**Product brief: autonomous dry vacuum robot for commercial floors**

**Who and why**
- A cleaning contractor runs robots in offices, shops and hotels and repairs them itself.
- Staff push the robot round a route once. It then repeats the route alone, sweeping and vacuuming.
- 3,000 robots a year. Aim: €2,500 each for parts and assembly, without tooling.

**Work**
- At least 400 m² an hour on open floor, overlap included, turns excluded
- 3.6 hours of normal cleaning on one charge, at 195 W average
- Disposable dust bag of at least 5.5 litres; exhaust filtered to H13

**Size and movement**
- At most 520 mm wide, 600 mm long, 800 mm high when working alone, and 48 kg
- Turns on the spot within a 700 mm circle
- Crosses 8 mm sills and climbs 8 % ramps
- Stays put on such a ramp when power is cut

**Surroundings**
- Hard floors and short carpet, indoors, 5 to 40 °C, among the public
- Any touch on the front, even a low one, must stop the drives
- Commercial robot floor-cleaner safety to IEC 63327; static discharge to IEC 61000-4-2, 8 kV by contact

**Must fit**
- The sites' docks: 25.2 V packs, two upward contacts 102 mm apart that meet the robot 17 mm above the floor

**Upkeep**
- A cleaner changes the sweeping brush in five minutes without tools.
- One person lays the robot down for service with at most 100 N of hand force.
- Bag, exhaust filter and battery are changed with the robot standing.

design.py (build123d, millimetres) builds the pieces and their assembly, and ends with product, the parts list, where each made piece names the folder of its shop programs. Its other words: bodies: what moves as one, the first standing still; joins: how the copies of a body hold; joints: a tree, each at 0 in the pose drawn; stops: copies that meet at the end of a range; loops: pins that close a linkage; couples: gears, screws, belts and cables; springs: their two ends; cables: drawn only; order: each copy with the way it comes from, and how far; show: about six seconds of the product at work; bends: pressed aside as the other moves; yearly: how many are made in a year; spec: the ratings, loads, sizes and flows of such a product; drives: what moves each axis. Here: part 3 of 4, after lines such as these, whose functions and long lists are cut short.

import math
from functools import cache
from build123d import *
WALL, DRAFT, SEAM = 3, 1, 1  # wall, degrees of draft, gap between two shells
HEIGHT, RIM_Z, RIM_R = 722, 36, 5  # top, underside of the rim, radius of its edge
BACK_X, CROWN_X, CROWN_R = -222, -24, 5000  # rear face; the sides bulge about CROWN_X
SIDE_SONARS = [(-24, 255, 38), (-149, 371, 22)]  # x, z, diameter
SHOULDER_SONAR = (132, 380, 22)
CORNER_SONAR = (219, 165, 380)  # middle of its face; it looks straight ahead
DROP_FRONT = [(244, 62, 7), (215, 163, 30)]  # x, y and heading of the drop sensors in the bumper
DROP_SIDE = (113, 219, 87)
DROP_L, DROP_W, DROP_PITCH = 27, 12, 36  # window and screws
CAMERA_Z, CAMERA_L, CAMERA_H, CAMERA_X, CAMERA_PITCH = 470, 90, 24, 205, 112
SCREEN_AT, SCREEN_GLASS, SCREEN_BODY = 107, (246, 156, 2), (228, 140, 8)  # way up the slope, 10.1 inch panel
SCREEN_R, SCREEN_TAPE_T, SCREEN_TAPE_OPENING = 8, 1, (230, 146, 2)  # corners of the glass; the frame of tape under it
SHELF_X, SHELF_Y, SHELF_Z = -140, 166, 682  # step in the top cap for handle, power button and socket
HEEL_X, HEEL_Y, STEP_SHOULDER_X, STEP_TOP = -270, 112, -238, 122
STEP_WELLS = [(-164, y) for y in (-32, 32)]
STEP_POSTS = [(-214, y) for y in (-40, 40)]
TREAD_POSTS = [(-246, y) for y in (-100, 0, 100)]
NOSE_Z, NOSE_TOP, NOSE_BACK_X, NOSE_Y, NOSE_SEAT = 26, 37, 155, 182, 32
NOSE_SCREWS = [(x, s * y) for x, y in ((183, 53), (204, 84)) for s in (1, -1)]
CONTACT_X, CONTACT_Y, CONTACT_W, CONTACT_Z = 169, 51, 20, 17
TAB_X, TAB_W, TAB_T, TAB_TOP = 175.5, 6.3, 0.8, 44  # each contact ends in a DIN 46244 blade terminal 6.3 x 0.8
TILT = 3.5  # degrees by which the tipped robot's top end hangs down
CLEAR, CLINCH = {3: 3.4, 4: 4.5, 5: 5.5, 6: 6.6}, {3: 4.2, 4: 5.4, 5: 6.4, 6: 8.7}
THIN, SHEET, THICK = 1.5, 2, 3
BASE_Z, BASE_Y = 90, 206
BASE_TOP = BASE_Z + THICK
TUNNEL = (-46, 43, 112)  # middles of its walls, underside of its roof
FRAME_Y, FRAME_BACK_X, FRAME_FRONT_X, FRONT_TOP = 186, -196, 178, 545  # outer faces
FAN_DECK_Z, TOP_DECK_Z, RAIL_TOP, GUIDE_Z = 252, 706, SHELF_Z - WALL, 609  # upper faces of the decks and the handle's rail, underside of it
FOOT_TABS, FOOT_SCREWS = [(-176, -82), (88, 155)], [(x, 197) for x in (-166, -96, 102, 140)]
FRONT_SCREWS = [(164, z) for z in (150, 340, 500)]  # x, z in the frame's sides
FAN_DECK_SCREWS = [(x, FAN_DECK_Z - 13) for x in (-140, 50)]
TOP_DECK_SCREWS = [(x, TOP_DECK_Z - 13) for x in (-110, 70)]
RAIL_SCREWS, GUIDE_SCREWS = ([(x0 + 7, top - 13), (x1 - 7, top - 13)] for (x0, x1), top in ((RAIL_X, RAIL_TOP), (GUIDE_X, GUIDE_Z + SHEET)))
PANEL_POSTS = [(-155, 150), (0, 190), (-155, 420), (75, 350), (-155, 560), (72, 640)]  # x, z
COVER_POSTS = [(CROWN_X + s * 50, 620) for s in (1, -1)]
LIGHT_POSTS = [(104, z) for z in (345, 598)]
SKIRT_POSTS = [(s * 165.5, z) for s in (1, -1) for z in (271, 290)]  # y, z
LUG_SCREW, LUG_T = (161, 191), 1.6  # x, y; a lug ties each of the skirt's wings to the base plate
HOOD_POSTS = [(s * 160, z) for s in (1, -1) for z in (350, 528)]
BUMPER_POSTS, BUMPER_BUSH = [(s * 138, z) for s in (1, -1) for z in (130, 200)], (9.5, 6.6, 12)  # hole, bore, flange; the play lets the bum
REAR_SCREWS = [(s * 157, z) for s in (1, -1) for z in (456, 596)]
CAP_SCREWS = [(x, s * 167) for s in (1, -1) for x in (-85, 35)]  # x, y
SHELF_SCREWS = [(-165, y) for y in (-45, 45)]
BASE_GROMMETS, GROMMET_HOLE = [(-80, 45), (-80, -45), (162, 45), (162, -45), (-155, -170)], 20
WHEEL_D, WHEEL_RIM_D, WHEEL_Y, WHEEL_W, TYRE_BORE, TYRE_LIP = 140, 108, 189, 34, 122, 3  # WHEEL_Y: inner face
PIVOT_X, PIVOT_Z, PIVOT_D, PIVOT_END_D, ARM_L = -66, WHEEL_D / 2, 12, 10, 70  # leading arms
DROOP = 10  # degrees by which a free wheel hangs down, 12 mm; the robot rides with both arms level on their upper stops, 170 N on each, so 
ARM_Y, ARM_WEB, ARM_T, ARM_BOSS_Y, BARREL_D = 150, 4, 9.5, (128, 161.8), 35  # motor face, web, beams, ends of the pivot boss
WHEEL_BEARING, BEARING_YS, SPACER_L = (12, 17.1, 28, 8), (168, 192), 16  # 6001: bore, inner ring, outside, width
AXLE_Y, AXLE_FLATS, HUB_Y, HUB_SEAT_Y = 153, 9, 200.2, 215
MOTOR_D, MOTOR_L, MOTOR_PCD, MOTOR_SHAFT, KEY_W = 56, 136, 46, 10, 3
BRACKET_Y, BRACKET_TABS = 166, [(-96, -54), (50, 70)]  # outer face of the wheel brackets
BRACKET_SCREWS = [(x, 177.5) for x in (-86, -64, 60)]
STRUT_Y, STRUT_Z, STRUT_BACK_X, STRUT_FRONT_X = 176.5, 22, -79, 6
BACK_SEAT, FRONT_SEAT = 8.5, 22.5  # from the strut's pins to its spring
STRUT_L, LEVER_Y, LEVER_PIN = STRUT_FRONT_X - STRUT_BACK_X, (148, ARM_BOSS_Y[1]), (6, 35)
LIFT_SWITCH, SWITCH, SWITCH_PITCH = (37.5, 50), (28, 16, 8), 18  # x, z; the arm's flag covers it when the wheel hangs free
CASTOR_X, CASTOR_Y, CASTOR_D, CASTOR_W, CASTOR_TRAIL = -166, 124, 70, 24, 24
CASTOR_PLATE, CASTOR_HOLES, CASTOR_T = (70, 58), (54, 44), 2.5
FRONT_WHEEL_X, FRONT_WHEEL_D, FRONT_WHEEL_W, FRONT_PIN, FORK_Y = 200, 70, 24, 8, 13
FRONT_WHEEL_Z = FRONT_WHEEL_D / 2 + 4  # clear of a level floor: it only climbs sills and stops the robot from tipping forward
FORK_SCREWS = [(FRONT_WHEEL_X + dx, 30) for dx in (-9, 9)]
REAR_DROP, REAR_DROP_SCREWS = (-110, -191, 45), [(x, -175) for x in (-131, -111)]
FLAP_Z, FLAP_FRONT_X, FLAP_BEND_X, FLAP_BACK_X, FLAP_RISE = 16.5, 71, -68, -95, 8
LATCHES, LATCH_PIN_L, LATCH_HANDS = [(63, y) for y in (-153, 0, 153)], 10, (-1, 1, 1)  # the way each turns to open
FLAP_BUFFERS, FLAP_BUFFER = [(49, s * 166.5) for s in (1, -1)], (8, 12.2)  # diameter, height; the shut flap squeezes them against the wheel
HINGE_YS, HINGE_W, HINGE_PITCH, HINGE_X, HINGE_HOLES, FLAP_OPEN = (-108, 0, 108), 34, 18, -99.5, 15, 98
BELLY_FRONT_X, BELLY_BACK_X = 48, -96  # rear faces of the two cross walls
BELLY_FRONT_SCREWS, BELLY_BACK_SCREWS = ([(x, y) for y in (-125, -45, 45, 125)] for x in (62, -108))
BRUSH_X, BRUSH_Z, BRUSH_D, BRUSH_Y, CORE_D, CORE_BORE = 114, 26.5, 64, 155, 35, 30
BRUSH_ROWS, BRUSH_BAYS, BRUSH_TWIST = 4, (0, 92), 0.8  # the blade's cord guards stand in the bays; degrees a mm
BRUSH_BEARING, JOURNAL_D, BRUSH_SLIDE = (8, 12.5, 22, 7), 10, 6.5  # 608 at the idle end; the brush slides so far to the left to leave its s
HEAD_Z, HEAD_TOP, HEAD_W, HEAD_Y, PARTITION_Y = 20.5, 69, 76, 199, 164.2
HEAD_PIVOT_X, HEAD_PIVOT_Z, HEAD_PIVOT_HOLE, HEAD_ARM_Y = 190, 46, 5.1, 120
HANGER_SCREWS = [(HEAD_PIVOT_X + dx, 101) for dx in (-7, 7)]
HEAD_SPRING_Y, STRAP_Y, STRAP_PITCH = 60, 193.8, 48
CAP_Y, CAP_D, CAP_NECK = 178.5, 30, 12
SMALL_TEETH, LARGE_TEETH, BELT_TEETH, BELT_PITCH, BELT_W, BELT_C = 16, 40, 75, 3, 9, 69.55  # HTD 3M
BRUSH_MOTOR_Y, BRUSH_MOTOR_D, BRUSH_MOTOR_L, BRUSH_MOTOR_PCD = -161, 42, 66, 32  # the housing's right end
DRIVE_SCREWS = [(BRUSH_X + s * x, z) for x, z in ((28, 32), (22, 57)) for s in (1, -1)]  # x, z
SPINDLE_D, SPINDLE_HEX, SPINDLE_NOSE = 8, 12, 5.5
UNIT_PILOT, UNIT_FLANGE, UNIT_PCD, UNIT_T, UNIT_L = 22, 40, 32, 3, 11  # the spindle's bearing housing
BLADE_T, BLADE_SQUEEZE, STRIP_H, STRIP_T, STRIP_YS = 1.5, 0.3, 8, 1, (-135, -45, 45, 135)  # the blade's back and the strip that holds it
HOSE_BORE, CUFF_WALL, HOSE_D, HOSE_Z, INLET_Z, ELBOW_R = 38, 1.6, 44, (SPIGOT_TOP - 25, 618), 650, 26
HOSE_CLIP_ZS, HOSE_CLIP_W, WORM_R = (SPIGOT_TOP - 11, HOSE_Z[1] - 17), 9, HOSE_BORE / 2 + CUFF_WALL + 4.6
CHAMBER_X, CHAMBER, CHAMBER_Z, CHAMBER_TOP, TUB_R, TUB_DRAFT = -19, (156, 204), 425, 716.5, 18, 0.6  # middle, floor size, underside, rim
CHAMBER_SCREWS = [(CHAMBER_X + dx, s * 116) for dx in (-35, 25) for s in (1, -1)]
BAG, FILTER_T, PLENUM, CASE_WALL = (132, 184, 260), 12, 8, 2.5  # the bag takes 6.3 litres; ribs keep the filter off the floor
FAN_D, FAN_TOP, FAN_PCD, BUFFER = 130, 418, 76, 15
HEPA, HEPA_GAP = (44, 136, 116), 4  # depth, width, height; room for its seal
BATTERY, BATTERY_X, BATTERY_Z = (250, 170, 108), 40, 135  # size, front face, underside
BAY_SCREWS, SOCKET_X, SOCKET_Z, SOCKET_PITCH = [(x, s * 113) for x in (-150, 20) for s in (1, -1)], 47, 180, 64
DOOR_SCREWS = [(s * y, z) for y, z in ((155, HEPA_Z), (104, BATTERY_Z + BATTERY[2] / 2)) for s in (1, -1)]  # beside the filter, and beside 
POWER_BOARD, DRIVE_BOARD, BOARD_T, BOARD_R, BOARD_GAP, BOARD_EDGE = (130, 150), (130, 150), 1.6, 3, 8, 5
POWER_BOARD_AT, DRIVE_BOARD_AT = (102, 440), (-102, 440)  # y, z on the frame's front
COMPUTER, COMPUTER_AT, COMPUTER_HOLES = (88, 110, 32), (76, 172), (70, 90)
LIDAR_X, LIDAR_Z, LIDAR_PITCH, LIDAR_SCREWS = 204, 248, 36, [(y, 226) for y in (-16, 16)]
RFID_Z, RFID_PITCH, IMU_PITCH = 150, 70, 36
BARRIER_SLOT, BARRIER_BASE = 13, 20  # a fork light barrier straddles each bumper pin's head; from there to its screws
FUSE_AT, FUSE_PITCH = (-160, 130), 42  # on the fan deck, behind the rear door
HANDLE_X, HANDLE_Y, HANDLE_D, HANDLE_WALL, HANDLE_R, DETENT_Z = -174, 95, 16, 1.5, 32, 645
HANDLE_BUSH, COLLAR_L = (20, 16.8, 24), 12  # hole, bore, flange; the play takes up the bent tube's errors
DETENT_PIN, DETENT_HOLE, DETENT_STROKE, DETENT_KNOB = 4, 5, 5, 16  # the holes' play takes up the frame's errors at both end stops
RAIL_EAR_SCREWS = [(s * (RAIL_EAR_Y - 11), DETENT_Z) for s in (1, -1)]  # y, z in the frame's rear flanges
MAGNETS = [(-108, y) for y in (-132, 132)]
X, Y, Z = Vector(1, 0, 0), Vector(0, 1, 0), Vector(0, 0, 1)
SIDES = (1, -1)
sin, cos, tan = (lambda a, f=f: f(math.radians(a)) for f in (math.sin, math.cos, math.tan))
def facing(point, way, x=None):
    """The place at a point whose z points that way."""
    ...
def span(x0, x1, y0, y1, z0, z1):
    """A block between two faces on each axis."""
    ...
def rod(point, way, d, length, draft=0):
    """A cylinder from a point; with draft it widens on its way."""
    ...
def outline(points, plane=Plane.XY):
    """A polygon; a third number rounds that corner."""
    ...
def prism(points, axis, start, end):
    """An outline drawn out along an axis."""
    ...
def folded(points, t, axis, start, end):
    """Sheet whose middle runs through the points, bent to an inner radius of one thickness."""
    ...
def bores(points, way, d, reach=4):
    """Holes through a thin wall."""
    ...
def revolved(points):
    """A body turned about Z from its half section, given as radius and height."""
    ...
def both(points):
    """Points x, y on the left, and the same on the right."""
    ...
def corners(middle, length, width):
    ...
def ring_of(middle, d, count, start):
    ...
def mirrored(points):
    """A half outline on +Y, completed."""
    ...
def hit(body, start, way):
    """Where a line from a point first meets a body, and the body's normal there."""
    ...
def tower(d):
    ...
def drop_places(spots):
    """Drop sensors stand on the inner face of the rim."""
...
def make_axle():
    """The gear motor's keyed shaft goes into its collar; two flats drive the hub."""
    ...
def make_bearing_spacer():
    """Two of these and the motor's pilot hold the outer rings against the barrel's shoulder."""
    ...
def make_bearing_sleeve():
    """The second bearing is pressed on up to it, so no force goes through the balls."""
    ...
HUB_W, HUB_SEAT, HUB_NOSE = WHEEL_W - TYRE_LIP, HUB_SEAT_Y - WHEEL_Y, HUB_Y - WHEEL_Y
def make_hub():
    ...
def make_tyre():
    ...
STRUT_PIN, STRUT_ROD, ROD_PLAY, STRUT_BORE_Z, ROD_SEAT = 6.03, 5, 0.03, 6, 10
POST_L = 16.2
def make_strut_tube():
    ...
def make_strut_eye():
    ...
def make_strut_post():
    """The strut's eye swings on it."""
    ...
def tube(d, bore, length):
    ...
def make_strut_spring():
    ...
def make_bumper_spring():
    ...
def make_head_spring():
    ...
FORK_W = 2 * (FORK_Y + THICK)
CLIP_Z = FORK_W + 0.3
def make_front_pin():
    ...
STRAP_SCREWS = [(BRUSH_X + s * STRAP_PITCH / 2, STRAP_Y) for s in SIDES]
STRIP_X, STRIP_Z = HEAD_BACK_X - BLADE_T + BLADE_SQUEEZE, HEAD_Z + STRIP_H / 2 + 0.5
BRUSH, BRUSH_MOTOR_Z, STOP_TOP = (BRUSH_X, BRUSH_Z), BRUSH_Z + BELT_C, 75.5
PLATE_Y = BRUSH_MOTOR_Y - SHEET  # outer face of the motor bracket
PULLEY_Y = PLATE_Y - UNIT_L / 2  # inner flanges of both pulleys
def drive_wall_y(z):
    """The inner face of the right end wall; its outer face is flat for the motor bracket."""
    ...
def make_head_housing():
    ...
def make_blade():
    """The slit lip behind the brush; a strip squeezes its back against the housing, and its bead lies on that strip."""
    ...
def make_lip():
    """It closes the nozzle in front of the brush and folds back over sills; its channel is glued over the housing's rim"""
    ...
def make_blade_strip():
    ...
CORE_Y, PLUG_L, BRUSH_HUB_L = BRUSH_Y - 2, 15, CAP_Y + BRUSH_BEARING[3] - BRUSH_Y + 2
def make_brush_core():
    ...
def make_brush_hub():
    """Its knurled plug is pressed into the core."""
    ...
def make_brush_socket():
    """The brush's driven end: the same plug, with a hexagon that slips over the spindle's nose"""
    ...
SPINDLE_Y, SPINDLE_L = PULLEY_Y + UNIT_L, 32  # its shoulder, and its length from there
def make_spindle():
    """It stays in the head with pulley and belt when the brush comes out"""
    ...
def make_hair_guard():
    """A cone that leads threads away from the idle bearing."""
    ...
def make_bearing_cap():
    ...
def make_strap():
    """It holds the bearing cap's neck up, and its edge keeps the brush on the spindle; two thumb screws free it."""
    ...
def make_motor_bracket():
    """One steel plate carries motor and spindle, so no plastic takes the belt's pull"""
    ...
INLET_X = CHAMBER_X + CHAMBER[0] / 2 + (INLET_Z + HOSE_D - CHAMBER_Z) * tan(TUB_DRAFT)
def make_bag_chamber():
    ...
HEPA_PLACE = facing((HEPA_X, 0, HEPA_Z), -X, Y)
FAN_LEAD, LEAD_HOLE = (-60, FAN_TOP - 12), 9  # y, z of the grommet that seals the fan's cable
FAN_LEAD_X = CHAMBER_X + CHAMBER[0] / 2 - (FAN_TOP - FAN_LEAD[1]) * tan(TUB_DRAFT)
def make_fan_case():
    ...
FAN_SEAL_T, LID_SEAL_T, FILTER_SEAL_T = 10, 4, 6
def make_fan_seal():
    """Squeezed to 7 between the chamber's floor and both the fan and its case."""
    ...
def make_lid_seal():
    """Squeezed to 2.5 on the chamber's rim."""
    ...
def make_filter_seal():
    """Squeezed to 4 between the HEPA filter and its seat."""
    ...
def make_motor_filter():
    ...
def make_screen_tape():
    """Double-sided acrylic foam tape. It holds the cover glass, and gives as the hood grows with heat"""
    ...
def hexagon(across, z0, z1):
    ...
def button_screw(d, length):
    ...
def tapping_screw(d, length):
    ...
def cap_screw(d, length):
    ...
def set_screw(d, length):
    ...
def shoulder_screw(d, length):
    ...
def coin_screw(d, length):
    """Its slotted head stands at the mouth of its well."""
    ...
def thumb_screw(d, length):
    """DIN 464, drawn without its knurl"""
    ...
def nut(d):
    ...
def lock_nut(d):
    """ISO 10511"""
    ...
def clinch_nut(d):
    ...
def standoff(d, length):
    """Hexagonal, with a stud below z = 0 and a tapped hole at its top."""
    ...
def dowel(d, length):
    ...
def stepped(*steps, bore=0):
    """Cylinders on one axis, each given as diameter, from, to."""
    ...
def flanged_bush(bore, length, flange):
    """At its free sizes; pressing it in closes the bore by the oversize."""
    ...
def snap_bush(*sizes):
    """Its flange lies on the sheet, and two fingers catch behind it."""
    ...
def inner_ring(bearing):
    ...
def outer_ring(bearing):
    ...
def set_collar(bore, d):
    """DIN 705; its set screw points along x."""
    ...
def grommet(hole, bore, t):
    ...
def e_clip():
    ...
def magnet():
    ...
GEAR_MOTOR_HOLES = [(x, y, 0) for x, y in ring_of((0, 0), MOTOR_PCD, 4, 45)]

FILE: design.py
BRUSH_MOTOR_HOLES = [(x, y, 0) for x, y in ring_of((0, 0), BRUSH_MOTOR_PCD, 4, 0)]
SWITCH_HOLES, DROP_HOLES, LIDAR_HOLES = ([(s * pitch / 2, 0, 0) for s in SIDES] for pitch in (SWITCH_PITCH, DROP_PITCH, LIDAR_PITCH))
BARRIER_HOLES = [(BARRIER_BASE, s * SWITCH_PITCH / 2, 0) for s in SIDES]
UNIT_HOLES = [(x, y, UNIT_T) for x, y in ring_of((0, 0), UNIT_PCD, 3, 0)]
COMPUTER_TAPS = [(x, y, 0) for x, y in corners((0, 0), *COMPUTER_HOLES)]
FAN_HOLES = [(x, y, 0) for x, y in ring_of((0, 0), FAN_PCD, 3, 0)]


def gear_motor_case():
    """Planetary gearbox, brushless motor, and a cap over brake and encoder"""
    with BuildPart() as case:
        add(stepped((WHEEL_BEARING[2] - 0.03, 0, 2), (MOTOR_D, -46, 0), (MOTOR_D - 2, -102, -46), (MOTOR_D - 8, -MOTOR_L, -102)))
        add([rod((0, 0, 2), -Z, MOTOR_SHAFT + 0.1, 12), *[rod(p, -Z, 4, 8) for p in GEAR_MOTOR_HOLES]], mode=Mode.SUBTRACT)
    return case.part


def gear_motor_shaft():
    with BuildPart() as shaft:
        add(rod((0, 0, -9.9), Z, MOTOR_SHAFT - 0.02, 25))
        add(span(0, KEYWAY_TO - 0.2, 0.01 - KEY_W / 2, KEY_W / 2 - 0.01, 4, 13.5))
    return shaft.part


def brush_motor_case():
    with BuildPart() as case:
        add(stepped((18, 0, 2), (BRUSH_MOTOR_D, -BRUSH_MOTOR_L, 0)))
        add([rod((0, 0, 2), -Z, 5.1, 12), *[rod(p, -Z, 3, 6) for p in BRUSH_MOTOR_HOLES]], mode=Mode.SUBTRACT)
    return case.part


def spindle_housing():
    """Its flange's seat is z = 0; the inner rings stand out at both ends"""
    end = UNIT_L / 2 - 0.5
    return unit([stepped((UNIT_PILOT - 0.03, -end, end), (UNIT_FLANGE, 0, UNIT_T), bore=11.2)], bores(UNIT_HOLES, Z, CLEAR[3]))


PITCH_R = [n * BELT_PITCH / (2 * math.pi) for n in (LARGE_TEETH, SMALL_TEETH)]
BELT_LEAN = math.asin((PITCH_R[0] - PITCH_R[1]) / BELT_C)
BELT_RUN = BELT_C * math.cos(BELT_LEAN)
BELT_TOOTH = [(0.35, 1.53), (0.65, 1.33), (0.88, 0.93), (1.1, 0.38)]  # HTD 3M: along the belt, inside the pitch line
LARGE_PULLEY, SMALL_PULLEY = (LARGE_TEETH, 42, 24, 7.5, SPINDLE_D, 5), (SMALL_TEETH, 18, 12, 5, 5, 3)  # teeth, flange, hub, its length, bore, set screw


def on_belt(s, out):
    """The point s along the belt from where it leaves the large pulley, and so far outside its pitch line."""
    (r1, r2), a = PITCH_R, BELT_LEAN
    wrap = r2 * (math.pi - 2 * a)
    if s < BELT_RUN:
        return (r1 + out) * math.sin(a) + s * math.cos(a), (r1 + out) * math.cos(a) - s * math.sin(a)
    if s < BELT_RUN + wrap:
        t = math.pi / 2 - a - (s - BELT_RUN) / r2
        return BELT_C + (r2 + out) * math.cos(t), (r2 + out) * math.sin(t)
    if s < 2 * BELT_RUN + wrap:
        x, y = on_belt(2 * BELT_RUN + wrap - s, out)
        return x, -y
    t = a - math.pi / 2 - (s - 2 * BELT_RUN - wrap) / r1
    return (r1 + out) * math.cos(t), (r1 + out) * math.sin(t)


def belt():
    tooth = [(-u, h) for u, h in BELT_TOOTH[::-1]] + BELT_TOOTH
    (ax, ay), (bx, by) = on_belt(0, 0.8), on_belt(BELT_RUN, 0.8)
    with BuildPart() as loop:
        with BuildSketch():
            with BuildLine():
                Line((ax, ay), (bx, by))
                ThreePointArc((bx, by), (BELT_C + PITCH_R[1] + 0.8, 0), (bx, -by))
                Line((bx, -by), (ax, -ay))
                ThreePointArc((ax, -ay), (-PITCH_R[0] - 0.8, 0), (ax, ay))
            make_face()
            Polygon(*[on_belt((k + 0.5) * BELT_PITCH + u, -h) for k in range(BELT_TEETH) for u, h in tooth][::-1], align=None, mode=Mode.SUBTRACT)
        extrude(amount=BELT_W / 2, both=True)
    return loop.part


def pulley(teeth, flange, hub, hub_l, bore, thread):
    """Its origin is the middle of its teeth; the hub lies toward -z."""
    r = teeth * BELT_PITCH / (2 * math.pi) - 0.38
    with BuildPart() as part:
        with BuildSketch():
            Circle(r)
            with PolarLocations(r, teeth):
                RectangleRounded(2.56, 2, 0.88, mode=Mode.SUBTRACT)
        extrude(amount=5.15, both=True)
        add(stepped((flange, 5.15, 6.35), (flange, -6.35, -5.15), (hub, -6.35 - hub_l, -6.35)))
        add([rod((0, 0, -20), Z, bore + 0.02, 30), rod((0, 0, -6.35 - hub_l / 2), X, thread, hub)], mode=Mode.SUBTRACT)
    return part.part


def bristles():
    """A sleeve with four V-shaped rows; their ends lead, and sweep the dirt to the funnel in the middle."""
    root, bay = CORE_D / 2 + 1.5, BRUSH_BAYS[1]
    with BuildSketch() as rows:
        with PolarLocations(0, BRUSH_ROWS):
            Polygon((root - 1, -1.5), (BRUSH_D / 2 - 0.2, -2.5), (BRUSH_D / 2 - 0.2, 2.5), (root - 1, 1.5), align=None)
    with BuildPart() as sleeve:
        Cylinder(root, 2 * CORE_Y)
        Cylinder(CORE_D / 2 + 0.03, 2 * CORE_Y, mode=Mode.SUBTRACT)
        for z0, z1 in ((1 - CORE_Y, -bay - 3), (3 - bay, -3), (3, bay - 3), (bay + 3, CORE_Y - 1)):
            start = Pos(0, 0, z0) * Rot(0, 0, BRUSH_TWIST * (abs(z0) - bay) - 60)
            add([Solid.extrude_linear_with_rotation(start * row, (0, 0, z0), (0, 0, z1 - z0), BRUSH_TWIST * (abs(z1) - abs(z0))) for row in rows.faces()])
    return sleeve.part


CASTOR_AXLE, CASTOR_HUB, CASTOR_CROWN = (-CASTOR_TRAIL, 0, CASTOR_D / 2 - BASE_Z), CASTOR_W + 2, -10


def castor_plate():
    with BuildPart() as plate:
        with BuildSketch():
            RectangleRounded(*CASTOR_PLATE, 6)
            with GridLocations(*CASTOR_HOLES, 2, 2):
                Circle(CLEAR[6] / 2, mode=Mode.SUBTRACT)
        extrude(amount=-CASTOR_T)
        add(revolved([(0, -CASTOR_T), (17, -CASTOR_T), (21, -6), (4.5, -6), (4.5, CASTOR_CROWN - 2.2), (7, CASTOR_CROWN - 2.2), (5, CASTOR_CROWN - 4.5), (0, CASTOR_CROWN - 4.5)]))  # upper race, king pin
    return plate.part


def castor_fork():
    x, _, z = CASTOR_AXLE
    with BuildPart() as fork:
        add(folded([(s * (CASTOR_HUB / 2 + 1), h) for s, h in ((-1, z - 12), (-1, CASTOR_CROWN - 1), (1, CASTOR_CROWN - 1), (1, z - 12))], 2, "X", -40, 22))
        add(prism([(21, CASTOR_CROWN), (-21, CASTOR_CROWN), (x - 11, z - 9, 8), (x + 7, z - 9, 8), (21, CASTOR_CROWN - 8)], "Y", -20, 20), mode=Mode.INTERSECT)
        add(revolved([(0, CASTOR_CROWN), (22, CASTOR_CROWN), (21, -6.2), (0, -6.2)]))  # lower race
        add(rod((0, 0, 0), -Z, 9.2, 14), mode=Mode.SUBTRACT)
        add(facing(CASTOR_AXLE, Y) * stepped((6, -15, 15), (11, 15, 16.4), (11, -16.4, -15)))
    return fork.part


def plain_wheel(d, width, hub, bore, edge):
    """A crowned tread, a web and a hub, about z."""
    half = [(bore / 2, hub / 2), (bore / 2 + 4, hub / 2), (bore / 2 + 5, width / 2 - 4), (d / 2 - 11, width / 2 - 4), (d / 2 - 10, width / 2), (d / 2, width / 2, edge)]
    with BuildPart() as wheel:
        add(revolved(half + [(p[0], -p[1], *p[2:]) for p in half[::-1]]))
    return wheel.part


def hub_cap():
    with BuildPart() as cap:
        add(revolved([(10.8, -3), (12.35, -3), (12.35, 0), (14, 0), (14, 0.8), (9, 2.6), (0, 2.9), (0, 1.5), (9, 1.3), (10.8, 0)]))
    return cap.part


def hinge_fixed():
    """Its lugs stop the flap; the pin runs along y."""
    with BuildPart() as leaf:
        for s in SIDES:
            add([rod((0, 6 * s, 0), Y * s, 6, HINGE_W / 2 - 6), span(2, 2 + THIN, 6 * s, s * HINGE_W / 2, 0, 4)])
            add(Rot(0, FLAP_RISE + FLAP_OPEN, 0) * span(1, 7, 6 * s, s * HINGE_W / 2, -THIN / 2 - 2, -THIN / 2))
        add([span(2, 2 + THIN, -HINGE_W / 2, HINGE_W / 2, 3.3, HINGE_HOLES + 7), rod((0, -6, 0), Y, 3, 12)])
        add(bores([(2, s * HINGE_PITCH / 2, HINGE_HOLES) for s in SIDES], X, CLEAR[3]), mode=Mode.SUBTRACT)
    return leaf.part


def hinge_moving():
    with BuildPart() as leaf:
        add([rod((0, -5.8, 0), Y, 6, 11.6), span(0, 4, -5.8, 5.8, -THIN / 2, THIN / 2), span(3.8, HINGE_HOLES + 7, -HINGE_W / 2, HINGE_W / 2, -THIN / 2, THIN / 2)])
        add([rod((0, -6, 0), Y, 3.1, 12), *bores([(HINGE_HOLES, s * HINGE_PITCH / 2, 0) for s in SIDES], Z, CLEAR[3])], mode=Mode.SUBTRACT)
    return leaf.part


LATCH_PIN_Z = 0.5 + THIN + SHEET + 1.25


def wing_stud():
    with BuildPart() as stud:
        add(stepped((5, 0, LATCH_PIN_Z + 3), (11, -2, 0)))
        add(prism([(-4, -1), (4, -1), (11, -2, 1), (11, -5.5, 1.5), (4, -5.5, 1), (0, -3.5), (-4, -5.5, 1), (-11, -5.5, 1.5), (-11, -2, 1)], "X", -1.2, 1.2))
        add(bores([(0, 0, LATCH_PIN_Z)], X, 2.48), mode=Mode.SUBTRACT)
    return stud.part


def block(length, width, r, z0, z1):
    return Solid.extrude(outline([(x, y, r) for x, y in mirrored([(-length / 2, width / 2), (length / 2, width / 2)])], Plane.XY.offset(z0)).face(), Z * (z1 - z0))


def unit(bodies, cuts=()):
    """A bought unit's outside."""
    with BuildPart() as part:
        add(bodies)
        if cuts:
            add(cuts, mode=Mode.SUBTRACT)
    return part.part


def holes_at(points, d, depth):
    return [rod(p, Z, d, depth) for p in points]


def proximity_switch():
    return unit([block(*SWITCH[:2], 1.5, 0, SWITCH[2])], holes_at(SWITCH_HOLES, 3, 6.5))


def light_barrier():
    """Its beam crosses the slot 9.7 from its seat."""
    return unit([Pos(11, 0) * block(34, 28, 1.5, 0, 13)], [span(-7, 9, -BARRIER_SLOT / 2, BARRIER_SLOT / 2, 0, 13), *holes_at(BARRIER_HOLES, 3, 6.5)])


def flap_buffer():
    return unit([stepped((FLAP_BUFFER[0], 0, FLAP_BUFFER[1]))], holes_at([(0, 0, 0)], 3, 6))


def drop_sensor():
    return unit([block(DROP_PITCH + 7, 12, 2, 0, 11), block(DROP_L - 0.4, DROP_W - 0.4, 0.8, -2.6, 0)], holes_at(DROP_HOLES, 3, 8))


def sonar(d):
    """A transducer at the bottom of its horn."""
    return unit([revolved([(0, -20), (d / 2 - 0.1, -20), (d / 2 - 0.1, 0), (d / 2 - 0.8, 0), (d / 4.5, -d / 5), (0, -d / 5)])])


def lidar():
    return unit([block(48, 48, 5, 0, 50), rod((0, 0, 50), Z, 44, 30, -3)], holes_at(LIDAR_HOLES, 3, 6))


def camera():
    lenses = [rod((x, 0, 33), Z, 11, 2) for x in (-28, 0, 28)]
    return unit([block(CAMERA_PITCH + 12, CAMERA_H, 4, -2, 0), block(CAMERA_L, CAMERA_H, CAMERA_H / 2 - 0.1, 0, 34)], bores([(s * CAMERA_PITCH / 2, 0, 0) for s in SIDES], Z, CLEAR[4]) + lenses)


def screen():
    return unit([block(*SCREEN_GLASS[:2], SCREEN_R, 0, SCREEN_GLASS[2]), block(*SCREEN_BODY[:2], 2, -SCREEN_BODY[2], 0)])


def computer():
    length, width, height = COMPUTER
    return unit([block(length, width, 4, 0, height)], holes_at(COMPUTER_TAPS, 4, 8) + [span(x - 2.5, x + 2.5, -width, width, height - 8, height) for x in range(-36, 37, 8)])


def eared_module(length, width, height, pitch, screw_d):
    return unit([block(length, width, 2, 0, height), block(pitch + 10, width, 2, 0, 3)], bores([(s * pitch / 2, 0, 0) for s in SIDES], Z, CLEAR[screw_d]))

def battery():
    """Its front face is z = 0, with the plug's recess; a grip is sunk into its rear."""
    length, width, height = BATTERY
    plug = Pos(0, SOCKET_Z - BATTERY_Z - height / 2) * block(46, 16, 2, 0, 11)
    return unit([block(width, height, 8, 0, length)], [plug, Pos(0, 25) * block(90, 26, 10, length - 22, length)])


def battery_socket():
    return unit([block(SOCKET_PITCH + 12, 24, 3, 0, 6), block(45.6, 15.6, 2, BATTERY_X - SOCKET_X - 11, 0)], bores([(s * SOCKET_PITCH / 2, 0, 3) for s in SIDES], Z, CLEAR[4]))


FAN_Z = FAN_DECK_Z + CASE_WALL + BUFFER
FAN_H = FAN_TOP - FAN_Z


def fan_housing():
    """The air enters at the top, cools the motor and leaves by the slots."""
    shell = revolved([(0, 0), (48, 0), (48, 92), (FAN_D / 2, 100, 3), (FAN_D / 2, FAN_H, 8), (22, FAN_H), (22, FAN_H - 2), (FAN_D / 2 - 2, FAN_H - 2, 6), (FAN_D / 2 - 2, 102), (46, 94), (46, 12), (4.05, 12), (4.05, 4), (0, 4)])
    return unit([shell], holes_at(FAN_HOLES, 4, 11) + [Rot(0, 0, 45 * k) * span(40, 50, -9, 9, 20, 60) for k in range(8)])


def fan_rotor():
    blades = [Rot(0, 0, 40 * k) * Pos(36, 0) * Rot(0, 0, 35) * span(-18, 18, -0.5, 0.5, 124, FAN_H - 4) for k in range(9)]
    return unit([stepped((8, 4.1, 138), (36, 25, 75), (112, 122.5, 124)), *blades])


def rubber_buffer():
    return unit([stepped((BUFFER, 0, BUFFER), (4, BUFFER, BUFFER + 10))], holes_at([(0, 0, 0)], 4, 5))


CUFF_L, CUFF_BORE = 42, HOSE_BORE - 1  # the cuffs stretch over their spigots


def hose():
    """Its ribs take up the head's float, 12 mm up and as much forward."""
    z0, z1 = HOSE_Z[0] + CUFF_L, HOSE_Z[1]
    r, ribs = HOSE_BORE / 2, [(HOSE_BORE / 2 + 2 * (k % 2), z0 + 6 + 6 * k) for k in range(71)]
    outside = [(r + CUFF_WALL, z0), *((a + 1.2, z) for a, z in ribs), (r + CUFF_WALL, z1 - CUFF_L), (r + CUFF_WALL, z1)]
    return unit([revolved(outside + [(CUFF_BORE / 2, z1), (CUFF_BORE / 2, z1 - CUFF_L), *ribs[::-1], (CUFF_BORE / 2, z0)])])


def hose_cuff():
    """The hose's lower end, which moves with the head."""
    return tube(HOSE_BORE + 2 * CUFF_WALL, CUFF_BORE, CUFF_L)


def hose_clip():
    """A worm-drive clip, drawn shut on the cuff."""
    r = HOSE_BORE / 2 + CUFF_WALL
    worm = Pos(0, WORM_R, HOSE_CLIP_W / 2) * Rot(0, 90, 0)
    return unit([tube(2 * r + 1.4, 2 * r, HOSE_CLIP_W), worm * rod((0, 0, -8), Z, 8.6, 16), worm * hexagon(7, 8, 13)])


def elbow():
    with BuildPart() as part:
        with BuildLine(Plane.XZ):
            FilletPolyline((BRUSH_X, HOSE_Z[1]), (BRUSH_X, INLET_Z), (CHAMBER_X + BAG[0] / 2 - 8, INLET_Z), radius=ELBOW_R)
        with BuildSketch(Plane((BRUSH_X, 0, HOSE_Z[1]))):
            Circle(HOSE_D / 2)
            Circle(HOSE_BORE / 2 - 2, mode=Mode.SUBTRACT)
        sweep()
        add([facing((BRUSH_X, 0, HOSE_Z[1]), -Z) * tube(HOSE_BORE, HOSE_BORE - 4, 26), facing((INLET_X, 0, INLET_Z), X) * tube(HOSE_D + 10, HOSE_D - 2, 3)])
    return part.part


BAG_Z = CHAMBER_Z + WALL + PLENUM + FILTER_T


def bag():
    """Filled out, with its card collar."""
    length, width, height = BAG
    collar = facing((length / 2 - 1, 0, INLET_Z - BAG_Z), X, Y)
    return unit([block(length, width, 20, 0, height), collar * block(96, 84, 6, 0, 3)], [block(length - 2, width - 2, 19, 1, height - 1), collar * rod((0, 0, -1), Z, HOSE_D - 0.1, 5)])


def hepa_filter():
    depth, width, height = HEPA
    pleats = [(-width / 2 + 6 + (width - 12) * k / 20, 4 + (depth - 9) * (k % 2)) for k in range(21)]
    frame = block(width, height, 3, 0, depth).cut(block(width - 14, height - 14, 2, 0, depth))
    return unit([frame, prism(pleats + [(x, z + 3) for x, z in pleats[::-1]], "Y", 6 - height / 2, height / 2 - 6)])


def stop_body():
    return unit([stepped((29.5, 0, 11), (22, -13, 0))], [rod((0, 0, 5), Z, 18.3, 6)])


def stop_head():
    return unit([revolved([(0, 10.2), (9, 10.2), (9, 20), (20, 20, 1.5), (20, 39, 9.5), (0, 39)])])


def stop_contacts():
    return unit([block(29.5, 29.5, 2, -19, -13), block(19.7, 38, 1, -47, -19)])


def panel_nut(d):
    return unit([hexagon(d + 4.5, 0, 3 + 3 * (d > 20))], [rod((0, 0, 0), Z, d, 6)])


def plunger_body():
    """Its hexagon seats on z = 0."""
    return unit([hexagon(8, -10, 0), rod((0, 0, 0), Z, 6, 11)], [rod((0, 0, -10), Z, DETENT_PIN + 0.05, 21)])


def plunger_pin():
    return stepped((DETENT_PIN, -10, 11 + DETENT_STROKE), (8, -27, -10), (DETENT_KNOB, -35, -27))


# ======== Where the pieces go
HERE = Location()
LAID = Rot(-TILT, 0, 0) * Location(Plane((0, 0, 0), x_dir=Z, z_dir=Y))
TIPPED = Pos(0, 0, -(LAID * Pos(HEEL_X, 0, STEP_TOP)).position.Z) * LAID
ARM_WAY = Vector(cos(DROOP), 0, -sin(DROOP))


def up(points, z, way=Z):
    """Places at one height, from their x and y."""
    return [facing((x, y, z), way, X) for x, y in points]


def ahead(points, x, way=X):
    """Places on one cross wall, from their y and z."""
    return [facing((x, y, z), way, Y * way.X) for y, z in points]


def aside(points, y, out=1, along=X):
    """Places on the left and then on the right, from their x and z; out = -1 faces them inward."""
    return [facing((x, s * y, z), Y * s * out, along) for s in SIDES for x, z in points]


def under(places, holes, t):
    """Screws through a wall of thickness t into the units on these places."""
    return [at * Pos(x, y, -t) * Rot(180, 0, 0) for at in places for x, y, _ in holes]


def on_axle(y, out=1):
    return aside([AXLE], y, out, ARM_WAY)


def in_side(spots):
    """Sensors whose faces lie just under the skin, on the left and then on the right."""
    return [facing((x, s * (hit(tower(0), (x, 300, z), -Y)[0].Y - 0.8), z), Y * s, X) for s in SIDES for x, z, _ in spots]


def meshed(centre, tooth):
    """A pulley, turned so that a groove takes that tooth of the belt."""
    x, y = on_belt((tooth + 0.5) * BELT_PITCH, 0)
    return BELT_PLACE * Pos(centre, 0) * Rot(0, 0, math.degrees(math.atan2(y, x - centre)))


def set_screw_in(places, z, tip, length):
    return [at * facing((tip + length, 0, z), X) for at in places]


BELT_Y = PULLEY_Y - 6.35
BELT_PLACE, UNIT_PLACE, SPINDLE_PLACE = (facing((BRUSH_X, y, BRUSH_Z), -Y, Z) for y in (BELT_Y, PLATE_Y, SPINDLE_Y))
LARGE_PULLEY_PLACE, SMALL_PULLEY_PLACE = meshed(0, BELT_TEETH - 10) * Rot(180, 0, 0), meshed(BELT_C, 26)
BRUSH_MOTOR_PLACE = facing((BRUSH_X, BRUSH_MOTOR_Y, BRUSH_MOTOR_Z), -Y, X)
CASTOR_PLACES = up(both([(CASTOR_X, CASTOR_Y)]), BASE_Z)
PIVOT_COLLARS = aside([PIVOT], ARM_BOSS_Y[0] - 1.2, -1, -Z)
HANDLE_COLLARS = [facing((HANDLE_X, s * HANDLE_Y, FAN_DECK_Z), Z, -X) for s in SIDES]
STRUT_BACKS, STRUT_FRONTS = ([facing((x, s * STRUT_Y, STRUT_Z), X * way, Y) for s in SIDES] for x, way in ((STRUT_BACK_X, 1), (STRUT_FRONT_X, -1)))
LIFT_SWITCHES = aside([LIFT_SWITCH], BRACKET_Y - THICK, -1, Z)
BUMPER_SWITCHES = [facing((FRAME_FRONT_X - SHEET, y, z), -X, Y * y) for y, z in BUMPER_POSTS]
FRONT_DROPS, SIDE_DROPS, REAR_DROPS = drop_places(DROP_FRONT), drop_places([DROP_SIDE]), [Pos(REAR_DROP) * Pos(0, 0, THIN)]
LIDAR_PLACE = Pos(LIDAR_X, 0, LIDAR_Z) * Rot(0, 0, 90)
BOARD_X = FRAME_FRONT_X - SHEET - BOARD_GAP
DETENT_PLACE = facing((FRAME_BACK_X + SHEET, HANDLE_Y, DETENT_Z), X)
FRONT_PIN_PLACE = facing((FRONT_WHEEL_X, FORK_W / 2 + 0.1, FRONT_WHEEL_Z), -Y, Z)
INSIDE_Y, INSIDE_X = FRAME_Y - SHEET, FRAME_FRONT_X - SHEET
LUG_GRIP = LUG_T + 0.3  # with its draft

M3x6, M3x8, M4x8, M4x10, M4x25, M5x8, M5x10, M6x10, M6x12 = ((f"ISO7380 M{d}x{length}", button_screw, d, length)
                                                             for d, length in ((3, 6), (3, 8), (4, 8), (4, 10), (4, 25), (5, 8), (5, 10), (6, 10), (6, 12)))
SHORT_TAPPING, TAPPING, LONG_TAPPING = ((f"TAPPING {d}x{length}", tapping_screw, d, length) for d, length in ((2.9, 6.5), (4.2, 13), (4.2, 16)))
SET3, SET5, SET6 = ((f"ISO4026 M{d}x{length}", set_screw, d, length) for d, length in ((3, 3), (5, 8), (6, 6)))
NUT3, LOCK4 = ("ISO4032 M3", nut, 3), ("ISO10511 M4", lock_nut, 4)
PIN6, PIN12 = ((f"socket shoulder screw, shoulder {d} by {length}, thread M{d - 1}{lock}", shoulder_screw, d, length) for d, length, lock in ((5, 6, ""), (6, 12, " with nylon patch")))
POST8, POST55 = ((f"hexagon standoff M{d} x {length}, male and female", standoff, d, length) for d, length in ((3, BOARD_GAP), (4, BASE_Z - NOSE_SEAT - WALL)))

# Screws on wheels, motors, pulleys and collars go in with medium thread-locker. Most of what hangs under the base plate is screwed on from below.
FIXINGS = {  # name: standard part, places
    "Foot screw": (M5x8, up(both(FOOT_SCREWS), BASE_TOP + SHEET)),
    "Front screw": (M4x8, aside(FRONT_SCREWS, FRAME_Y)),
    "Fan deck screw": (M4x8, aside(FAN_DECK_SCREWS, FRAME_Y)),
    "Top deck screw": (M4x8, aside(TOP_DECK_SCREWS, FRAME_Y)),
    "Rail screw": (M4x8, aside(RAIL_SCREWS, FRAME_Y) + ahead(RAIL_EAR_SCREWS, FRAME_BACK_X, -X)),
    "Guide screw": (M4x8, aside(GUIDE_SCREWS, FRAME_Y)),
    "Bay screw": (M4x8, up(BAY_SCREWS, FAN_DECK_Z)),
    "Socket screw": (M4x10, ahead([(s * SOCKET_PITCH / 2, SOCKET_Z) for s in SIDES], SOCKET_X + 6)),
    "Belly front screw": (M4x8, up(BELLY_FRONT_SCREWS, BASE_TOP)),
    "Belly back screw": (M4x8, up(BELLY_BACK_SCREWS, BASE_Z - SHEET, -Z)),
    "Bracket screw": (M5x10, up(both(BRACKET_SCREWS), BASE_Z - THICK, -Z)),
    "Fork screw": (M5x10, up(both(FORK_SCREWS), BASE_Z - THICK, -Z)),
    "Hanger screw": (M5x10, up(both(HANGER_SCREWS), BASE_Z - THICK, -Z)),
    "Castor screw": (M6x10, up(CASTOR_SCREWS, BASE_Z - CASTOR_T, -Z)),
    "Step screw": (M4x8, up(STEP_WELLS, BASE_Z - 2.5, -Z)),
    "Step post screw": (TAPPING, up(STEP_POSTS, BASE_TOP)),
    "Tread screw": (LONG_TAPPING, up(TREAD_POSTS, STEP_TOP + SHEET)),
    "Nose standoff": (POST55, up(NOSE_SCREWS, BASE_Z, -Z)),
    "Nose screw": (M4x8, up(NOSE_SCREWS, NOSE_SEAT, -Z)),
    "Contact screw": (M3x8, up(both([(CONTACT_X, CONTACT_Y)]), NOSE_SEAT - TAB_T, -Z)),
    "Contact nut": (NUT3, up(both([(CONTACT_X, CONTACT_Y)]), NOSE_SEAT + WALL)),
    "Drop bracket screw": (M3x8, up(REAR_DROP_SCREWS, BASE_Z - THIN, -Z)),
    "Rear drop screw": (M3x6, under(REAR_DROPS, DROP_HOLES, THIN)),
    "Side drop screw": (M3x8, under(SIDE_DROPS, DROP_HOLES, WALL)),
    "Front drop screw": (M3x8, under(FRONT_DROPS, DROP_HOLES, WALL)),
    "Hinge screw": (M3x6, ahead([(y + s * HINGE_PITCH / 2, HINGE_Z + HINGE_HOLES) for y in HINGE_YS for s in SIDES], BELLY_BACK_X - THIN, -X)),
    "Flap screw": (M3x6, FLAP_SCREW_PLACES),
    "Flap buffer screw": (M3x6, up(FLAP_BUFFERS, FLAP_Z, -Z)),
    "Gear motor screw": (("ISO4762 M4x10", cap_screw, 4, 10), aside(MOTOR_SCREWS, ARM_Y + ARM_WEB)),
    "Wheel screw": (M6x12, on_axle(HUB_SEAT_Y + 1.6)),
    "Pivot collar screw": (SET6, set_screw_in(PIVOT_COLLARS, COLLAR_L / 2, PIVOT_D / 2, 6)),
    "Strut screw": (M4x25, aside([(STRUT_FRONT_X, STRUT_Z)], BRACKET_Y + POST_L)),
    "Strut nut": (LOCK4, aside([(STRUT_FRONT_X, STRUT_Z)], BRACKET_Y - THICK, -1)),
    "Lift switch screw": (M3x8, under(LIFT_SWITCHES, SWITCH_HOLES, THICK)),
    "Head pin": (PIN6, aside([(HEAD_PIVOT_X, HEAD_PIVOT_Z)], HANGER_Y + 6)),
    "Head nut": (LOCK4, aside([(HEAD_PIVOT_X, HEAD_PIVOT_Z)], HANGER_Y - THICK, -1)),
    "Spring screw": (M4x8, up(both([(BRUSH_X, HEAD_SPRING_Y)]), BASE_Z, -Z)),
    "Strap screw": (("knurled thumb screw M3 x 8, with collar, head 12 x 7.5", thumb_screw, 3, 8), up(STRAP_SCREWS, HEAD_Z - THIN, -Z)),
    "Blade screw": (SHORT_TAPPING, ahead([(y, STRIP_Z) for y in STRIP_YS], STRIP_X - STRIP_T, -X)),
    "Motor bracket screw": (M4x10, [facing((x, PLATE_Y, z), -Y, X) for x, z in DRIVE_SCREWS]),
    "Motor bracket nut": (LOCK4, [facing((x, drive_wall_y(z), z), Y, Z) for x, z in DRIVE_SCREWS]),
    "Spindle housing screw": (M3x8, [UNIT_PLACE * Pos(p) for p in UNIT_HOLES]),
    "Brush motor screw": (M3x6, [BRUSH_MOTOR_PLACE * Pos(x, y, SHEET) for x, y, _ in BRUSH_MOTOR_HOLES]),
    "Large pulley screw": (SET5, set_screw_in([LARGE_PULLEY_PLACE], -6.35 - LARGE_PULLEY[3] / 2, SPINDLE_D / 2, 8)),
    "Small pulley screw": (SET3, set_screw_in([SMALL_PULLEY_PLACE], -6.35 - SMALL_PULLEY[3] / 2, 2.5, 3)),
    "Panel screw": (TAPPING, aside(PANEL_POSTS + COVER_POSTS + LIGHT_POSTS, INSIDE_Y, -1)),
    "Skirt screw": (TAPPING, ahead(SKIRT_POSTS, INSIDE_X, -X)),
    "Skirt lug screw": (M4x8, up(both([LUG_SCREW]), BASE_Z - LUG_GRIP, -Z)),
    "Hood screw": (TAPPING, ahead(HOOD_POSTS, INSIDE_X, -X)),
    "Camera screw": (TAPPING, ahead([(s * CAMERA_PITCH / 2, CAMERA_Z) for s in SIDES], CAMERA_X - 2, -X)),
    "Bumper pin": (PIN12, ahead(BUMPER_POSTS, BUMPER_BOSS_X - 12, -X)),  # they go in dry, since their tips reach into bare PC-ABS
    "Bumper switch screw": (M3x6, under(BUMPER_SWITCHES, BARRIER_HOLES, SHEET)),
    "Cap screw": (M4x8, up(CAP_SCREWS, TOP_DECK_Z + 2.5)),
    "Shelf screw": (M4x8, up(SHELF_SCREWS, SHELF_Z)),
    "Rear screw": (M4x8, ahead(REAR_SCREWS, FRAME_BACK_X - 2.5, -X)),
    "Door screw": (("coin-slot panel screw M4 x 8, head 16 across and 22 high", coin_screw, 4, 8), ahead(DOOR_SCREWS, FRAME_BACK_X - 2.5, -X)),
    "Chamber screw": (M4x8, up(CHAMBER_SCREWS, TOP_DECK_Z + WALL)),
    "Buffer screw": (M4x8, up(FAN_MOUNTS, FAN_DECK_Z - SHEET, -Z)),
    "Fuse holder screw": (M4x8, up(FUSE_SCREWS, FAN_DECK_Z + 3)),
    "Handle collar screw": (SET6, set_screw_in(HANDLE_COLLARS, COLLAR_L / 2, HANDLE_D / 2, 6)),
    "Board standoff": (POST8, ahead(BOARD_SCREWS, INSIDE_X, -X)),
    "Board screw": (M3x6, ahead(BOARD_SCREWS, BOARD_X - BOARD_T, -X)),
    "Computer screw": (M4x8, ahead(corners(COMPUTER_AT, *COMPUTER_HOLES), FRAME_FRONT_X)),
    "Lidar screw": (M3x6, under([LIDAR_PLACE], LIDAR_HOLES, SHEET)),
    "Lidar bracket screw": (M4x8, ahead(LIDAR_SCREWS, FRAME_FRONT_X + SHEET)),
    "Reader screw": (M4x8, ahead([(0, RFID_Z + s * RFID_PITCH / 2) for s in SIDES], FRAME_FRONT_X + 3)),
    "Inertial unit screw": (M3x6, up(both([(0, IMU_PITCH / 2)]), TUNNEL[2] + THICK + 3)),
}

CLINCHED = {  # sheet: the fixings whose nuts are pressed into it, each with what lies between its head and that sheet's near face
    ("Base plate", THICK): {"Foot screw": SHEET, "Belly back screw": SHEET, "Bracket screw": THICK, "Fork screw": THICK, "Hanger screw": THICK, "Castor screw": CASTOR_T, "Step screw": 2.5,
                            "Nose standoff": 0, "Drop bracket screw": THIN, "Spring screw": 0, "Skirt lug screw": LUG_GRIP},
    ("Frame front", SHEET): {"Front screw": SHEET, "Board standoff": 0, "Lidar bracket screw": SHEET, "Reader screw": 3},
    ("Frame side left", SHEET): {"Rear screw": 2.5, "Door screw": 2.5},
    ("Frame side right", SHEET): {"Rear screw": 2.5, "Door screw": 2.5},
    ("Fan deck", SHEET): {"Fan deck screw": SHEET, "Fuse holder screw": 3},
    ("Top deck", SHEET): {"Top deck screw": SHEET, "Chamber screw": WALL, "Cap screw": 2.5},
    ("Handle rail", SHEET): {"Rail screw": SHEET, "Shelf screw": WALL},
    ("Handle guide", SHEET): {"Guide screw": SHEET},
    ("Battery bay", SHEET): {"Bay screw": SHEET, "Socket screw": 6, "Door screw": 2.5},
    ("Belly front", SHEET): {"Belly front screw": THICK},
    ("Belly back", SHEET): {"Hinge screw": THIN},
    ("Flap", THIN): {"Flap screw": THIN},
    ("Motor bracket", SHEET): {"Spindle housing screw": UNIT_T},
}
SHARED = {"Frame side left": {"Rear screw": (0, 2), "Door screw": (0, 1)}, "Frame side right": {"Rear screw": (2, 4), "Door screw": (1, 2)}, "Battery bay": {"Door screw": (2, 4)}}  # which of its places
NUT_SEATS = {d: [] for d in CLINCH}  # thread: sheet and place of each nut
for (sheet, t), held in CLINCHED.items():
    for name, grip in held.items():
        (_, _, d, _), places = FIXINGS[name]
        NUT_SEATS[d] += [(sheet, at * Pos(0, 0, -grip - t) * Rot(180, 0, 0)) for at in places[slice(*SHARED.get(sheet, {}).get(name, [None]))]]
NUT_SEATS[6].append(("Handle rail", facing((FRAME_BACK_X + 2 * SHEET, HANDLE_Y, DETENT_Z), X)))


def copies(places, piece):
    return [at * piece for at in places]


def clinch_nuts(d):
    return copies([at for _, at in NUT_SEATS[d]], clinch_nut(d))


def fixings(name):
    (_, shape, *sizes), places = FIXINGS[name]
    return copies(places, shape(*sizes))


if __name__ == "__main__":
    assembly = Compound(children=[
        HERE * make_base_plate(),  # Base plate-1
        HERE * make_frame_side_left(),  # Frame side left-1
        HERE * make_frame_side_right(),  # Frame side right-1
        HERE * make_frame_front(),  # Frame front-1
        HERE * make_fan_deck(),  # Fan deck-1
        HERE * make_top_deck(),  # Top deck-1
        HERE * make_handle_rail(),  # Handle rail-1
        HERE * make_handle_guide(),  # Handle guide-1
        HERE * make_battery_bay(),  # Battery bay-1
        HERE * make_belly_front(),  # Belly front-1
        HERE * make_belly_back(),  # Belly back-1
        *copies(up(BASE_GROMMETS, BASE_TOP), grommet(GROMMET_HOLE, 15, THICK)),  # Grommet
        *clinch_nuts(3),  # Clinch nut M3
        *clinch_nuts(4),  # Clinch nut M4
        *clinch_nuts(5),  # Clinch nut M5
        *clinch_nuts(6),  # Clinch nut M6

        HERE * make_side_panel_left(),  # Side panel left-1
        HERE * make_side_panel_right(),  # Side panel right-1
        *copies([HERE, Pos(2 * CROWN_X, 0) * Rot(0, 0, 180)], make_side_cover()),  # Side cover
        HERE * make_light_guide_left(),  # Light guide left-1
        HERE * make_light_guide_right(),  # Light guide right-1
        HERE * make_skirt(),  # Skirt-1
        HERE * make_bumper(),  # Bumper-1
        HERE * make_hood(),  # Hood-1
        HERE * make_top_cap(),  # Top cap-1
        HERE * make_lid(),  # Lid-1
        HERE * make_rear_panel(),  # Rear panel-1
        HERE * make_rear_door(),  # Rear door-1
        HERE * make_foot_step(),  # Foot step-1
        HERE * make_tread_plate(),  # Tread plate-1
        PAD_PLACE * make_heel_pad(),  # Heel pad-1
        HERE * make_nose_cover(),  # Nose cover-1
        *copies(up(both([(CONTACT_X, CONTACT_Y)]), NOSE_SEAT), make_dock_contact()),  # Dock contact
        *copies(ahead(BUMPER_POSTS, FRAME_FRONT_X), snap_bush(*BUMPER_BUSH)),  # Bumper bush
        *copies(ahead(BUMPER_POSTS, FRAME_FRONT_X), make_bumper_spring()),  # Bumper spring
        *copies(ahead(BUMPER_POSTS, BUMPER_BOSS_X, -X), stepped((6, -8, 0), bore=5)),  # Bumper insert
        *copies(up(MAGNETS, TOP_DECK_Z + 0.3), magnet()),  # Lid magnet

        HERE * make_wheel_bracket_left(),  # Wheel bracket left-1
        HERE * make_wheel_bracket_right(),  # Wheel bracket right-1
        facing((PIVOT_X, 0, PIVOT_Z), Y) * make_pivot_shaft(),  # Pivot shaft-1
        *copies(PIVOT_COLLARS, set_collar(PIVOT_D, 22)),  # Pivot collar
        HERE * make_arm_left(),  # Arm left-1
        HERE * make_arm_right(),  # Arm right-1
        *copies(aside([PIVOT], ARM_BOSS_Y[1]) + aside([PIVOT], ARM_BOSS_Y[0], -1), flanged_bush(PIVOT_D, 9, 20)),  # Pivot bush
        *copies(on_axle(ARM_Y), gear_motor_case()),  # Gear motor
        *copies(on_axle(ARM_Y), gear_motor_shaft()),  # Gear motor shaft
        *copies(on_axle(AXLE_Y), make_axle()),  # Axle
        *copies(on_axle(BEARING_YS[0]) + on_axle(BEARING_YS[1]), outer_ring(WHEEL_BEARING)),  # Wheel bearing outer ring
        *copies(on_axle(BEARING_YS[0]) + on_axle(BEARING_YS[1]), inner_ring(WHEEL_BEARING)),  # Wheel bearing inner ring
        *copies(on_axle(BEARING_YS[0] - SPACER_L) + on_axle(BEARING_YS[1] - SPACER_L), make_bearing_spacer()),  # Bearing spacer
        *copies(on_axle(BEARING_YS[1] - SPACER_L), make_bearing_sleeve()),  # Bearing sleeve
        *copies(on_axle(WHEEL_Y), make_hub()),  # Hub
        *copies(on_axle(WHEEL_Y), make_tyre()),  # Tyre
        *copies(on_axle(HUB_SEAT_Y), tube(18, 6.4, 1.6)),  # Wheel washer
        *copies(on_axle(WHEEL_Y + HUB_W - 1), hub_cap()),  # Hub cap
        *copies(aside([LEVER], LEVER_Y[0] + 1), dowel(*LEVER_PIN)),  # Strut rear pin
        *copies(STRUT_BACKS, make_strut_tube()),  # Strut tube
        *copies(STRUT_FRONTS, make_strut_eye()),  # Strut eye
        *copies([at * Pos(0, 0, ROD_SEAT) for at in STRUT_FRONTS], dowel(STRUT_ROD, 50)),  # Strut rod
        *copies([at * Pos(0, 0, BACK_SEAT) for at in STRUT_BACKS], make_strut_spring()),  # Strut spring
        *copies(aside([(STRUT_FRONT_X, STRUT_Z)], BRACKET_Y), make_strut_post()),  # Strut post
        *copies(LIFT_SWITCHES, proximity_switch()),  # Lift switch
        *copies(CASTOR_PLACES, castor_plate()),  # Castor plate
        *copies(CASTOR_PLACES, castor_fork()),  # Castor fork
        *copies([at * facing(CASTOR_AXLE, Y) for at in CASTOR_PLACES], plain_wheel(CASTOR_D, CASTOR_W, CASTOR_HUB - 0.4, 6.2, 8)),  # Castor wheel
        *copies([Pos(FRONT_WHEEL_X, s * FORK_Y) * Rot(0, 0, 90 - 90 * s) for s in SIDES], make_wheel_fork()),  # Wheel fork
        facing((FRONT_WHEEL_X, 0, FRONT_WHEEL_Z), Y) * plain_wheel(FRONT_WHEEL_D, FRONT_WHEEL_W, 2 * FORK_Y - 0.6, FRONT_PIN + 0.1, 5),  # Front wheel-1
        FRONT_PIN_PLACE * make_front_pin(),  # Front pin-1
        FRONT_PIN_PLACE * Pos(0, 0, CLIP_Z + 0.05) * e_clip(),  # Front pin clip-1

        HERE * make_flap(),  # Flap-1
        *copies(up(FLAP_BUFFERS, FLAP_Z + THIN), flap_buffer()),  # Flap buffer
        *copies(HINGE_PLACES, hinge_fixed()),  # Hinge fixed leaf
        *copies([at * Rot(0, FLAP_RISE, 0) for at in HINGE_PLACES], hinge_moving()),  # Hinge moving leaf
        *copies(up(LATCHES, FLAP_Z - 0.5), wing_stud()),  # Latch stud
        *copies(up(LATCHES, FLAP_Z - 0.5), tube(10, 5.3, 0.5)),  # Latch wave washer
        *copies([at * facing((2.5, 0, LATCH_PIN_Z), -X) for at in up(LATCHES, FLAP_Z - 0.5)], dowel(2.5, LATCH_PIN_L)),  # Latch pin

        *copies([Pos(HEAD_PIVOT_X, s * HANGER_Y) * Rot(0, 0, 90 + 90 * s) for s in SIDES], make_head_hanger()),  # Head hanger
        HERE * make_head_housing(),  # Head housing-1
        HERE * make_blade(),  # Blade-1

        HERE * make_lip(),  # Lip-1
        *copies(up(both([(BRUSH_X, HEAD_SPRING_Y)]), HEAD_TOP), make_head_spring()),  # Head spring
        facing((BRUSH_X, -CORE_Y, BRUSH_Z), Y) * make_brush_core(),  # Brush core-1
        facing((BRUSH_X, 0, BRUSH_Z), Y, -Z) * bristles(),  # Bristle sleeve-1
        aside([BRUSH], CORE_Y)[0] * make_brush_hub(),  # Brush hub-1
        facing((BRUSH_X, -CORE_Y, BRUSH_Z), -Y, Z) * make_brush_socket(),  # Brush socket-1
        aside([BRUSH], CAP_Y - 1, -1)[0] * make_hair_guard(),  # Hair guard-1
        aside([BRUSH], CAP_Y)[0] * outer_ring(BRUSH_BEARING),  # Brush bearing outer ring-1
        aside([BRUSH], CAP_Y)[0] * inner_ring(BRUSH_BEARING),  # Brush bearing inner ring-1
        aside([BRUSH], CAP_Y)[0] * make_bearing_cap(),  # Bearing cap-1
        Pos(BRUSH_X, STRAP_Y, HEAD_Z - THIN) * make_strap(),  # Strap-1
        *copies(up(STRAP_SCREWS, HEAD_Z, -Z), stepped((4, -6, 0), bore=3)),  # Strap insert
        facing((STRIP_X, 0, STRIP_Z), -X, Y) * make_blade_strip(),  # Blade strip-1
        HERE * make_motor_bracket(),  # Motor bracket-1
        UNIT_PLACE * spindle_housing(),  # Spindle housing-1
        SPINDLE_PLACE * tube(11, SPINDLE_D, UNIT_L),  # Spindle inner ring-1
        SPINDLE_PLACE * make_spindle(),  # Spindle-1
        BRUSH_MOTOR_PLACE * brush_motor_case(),  # Brush motor-1
        BRUSH_MOTOR_PLACE * stepped((5, -9.9, 20)),  # Brush motor shaft-1
        LARGE_PULLEY_PLACE * pulley(*LARGE_PULLEY),  # Large pulley-1
        SMALL_PULLEY_PLACE * pulley(*SMALL_PULLEY),  # Small pulley-1
        BELT_PLACE * belt(),  # Belt-1

        Pos(BRUSH_X, 0) * hose(),  # Hose-1
        Pos(BRUSH_X, 0, HOSE_Z[0]) * hose_cuff(),  # Hose cuff-1
        *[Pos(BRUSH_X, 0, z) * Rot(0, 0, turn) * hose_clip() for z, turn in zip(HOSE_CLIP_ZS, (90, 0))],  # Hose clip
        HERE * elbow(),  # Elbow-1
        HERE * make_bag_chamber(),  # Bag chamber-1
        Pos(CHAMBER_X, 0, BAG_Z) * bag(),  # Bag-1
        Pos(CHAMBER_X, 0, BAG_Z - FILTER_T) * make_motor_filter(),  # Motor filter-1
        Pos(CHAMBER_X, 0, HEIGHT - WALL - LID_SEAL_T) * make_lid_seal(),  # Lid seal-1
        Pos(CHAMBER_X, 0, (FAN_TOP + CHAMBER_Z - FAN_SEAL_T) / 2) * make_fan_seal(),  # Fan seal-1
        HERE * make_fan_case(),  # Fan case-1
        Pos(CHAMBER_X, 0, FAN_Z) * fan_housing(),  # Fan housing-1
        Pos(CHAMBER_X, 0, FAN_Z) * fan_rotor(),  # Fan rotor-1
        *copies(up(FAN_MOUNTS, FAN_Z - BUFFER), rubber_buffer()),  # Fan buffer
        facing((FAN_LEAD_X, *FAN_LEAD), X) * grommet(LEAD_HOLE, 5, CASE_WALL),  # Fan grommet-1
        HEPA_PLACE * make_filter_seal(),  # Filter seal-1
        HEPA_PLACE * Pos(0, 0, HEPA_GAP) * hepa_filter(),  # HEPA filter-1

        HERE * make_handle(),  # Handle-1
        *copies(HANDLE_COLLARS, set_collar(HANDLE_D, 28)),  # Handle collar
        *copies(up(both([(HANDLE_X, HANDLE_Y)]), RAIL_TOP) + up(both([(HANDLE_X, HANDLE_Y)]), GUIDE_Z, -Z), snap_bush(*HANDLE_BUSH)),  # Handle bush
        DETENT_PLACE * plunger_body(),  # Detent-1
        DETENT_PLACE * plunger_pin(),  # Detent pin-1

        facing((BATTERY_X, 0, BATTERY_Z + BATTERY[2] / 2), -X, -Y) * battery(),  # Battery-1
        facing((SOCKET_X, 0, SOCKET_Z), X, Y) * battery_socket(),  # Battery socket-1
        Pos(*FUSE_AT, FAN_DECK_Z) * eared_module(30, 18, 26, FUSE_PITCH, 4),  # Fuse holder-1
        ahead([POWER_BOARD_AT], BOARD_X, -X)[0] * make_power_board(),  # Power board-1
        ahead([DRIVE_BOARD_AT], BOARD_X, -X)[0] * make_drive_board(),  # Drive board-1
        ahead([COMPUTER_AT], INSIDE_X, -X)[0] * computer(),  # Computer-1
        HERE * make_lidar_bracket(),  # Lidar bracket-1
        LIDAR_PLACE * lidar(),  # Lidar-1
        facing((CAMERA_X, 0, CAMERA_Z), X, Y) * camera(),  # Camera-1
        SCREEN_PLACE * make_screen_tape(),  # Screen tape-1
        GLASS_PLACE * screen(),  # Screen-1
        facing((FRAME_FRONT_X, 0, RFID_Z), X, Z) * eared_module(56, 50, 14, RFID_PITCH, 4),  # Tag reader-1
        facing((0, 0, TUNNEL[2] + THICK), Z, Y) * eared_module(26, 24, 11, IMU_PITCH, 3),  # Inertial unit-1
        *copies(BUMPER_SWITCHES, light_barrier()),  # Bumper switch
        HERE * make_drop_bracket(),  # Drop bracket-1
        *copies(FRONT_DROPS + SIDE_DROPS + REAR_DROPS, drop_sensor()),  # Drop sensor
        *copies(in_side(SIDE_SONARS[:1]), sonar(SIDE_SONARS[0][2])),  # Wide sonar
        *copies(in_side(SIDE_SONARS[1:]) + in_side([SHOULDER_SONAR]) + ahead([(s * CORNER_SONAR[1], CORNER_SONAR[2]) for s in SIDES], CORNER_SONAR[0]), sonar(SHOULDER_SONAR[2])),  # Sonar
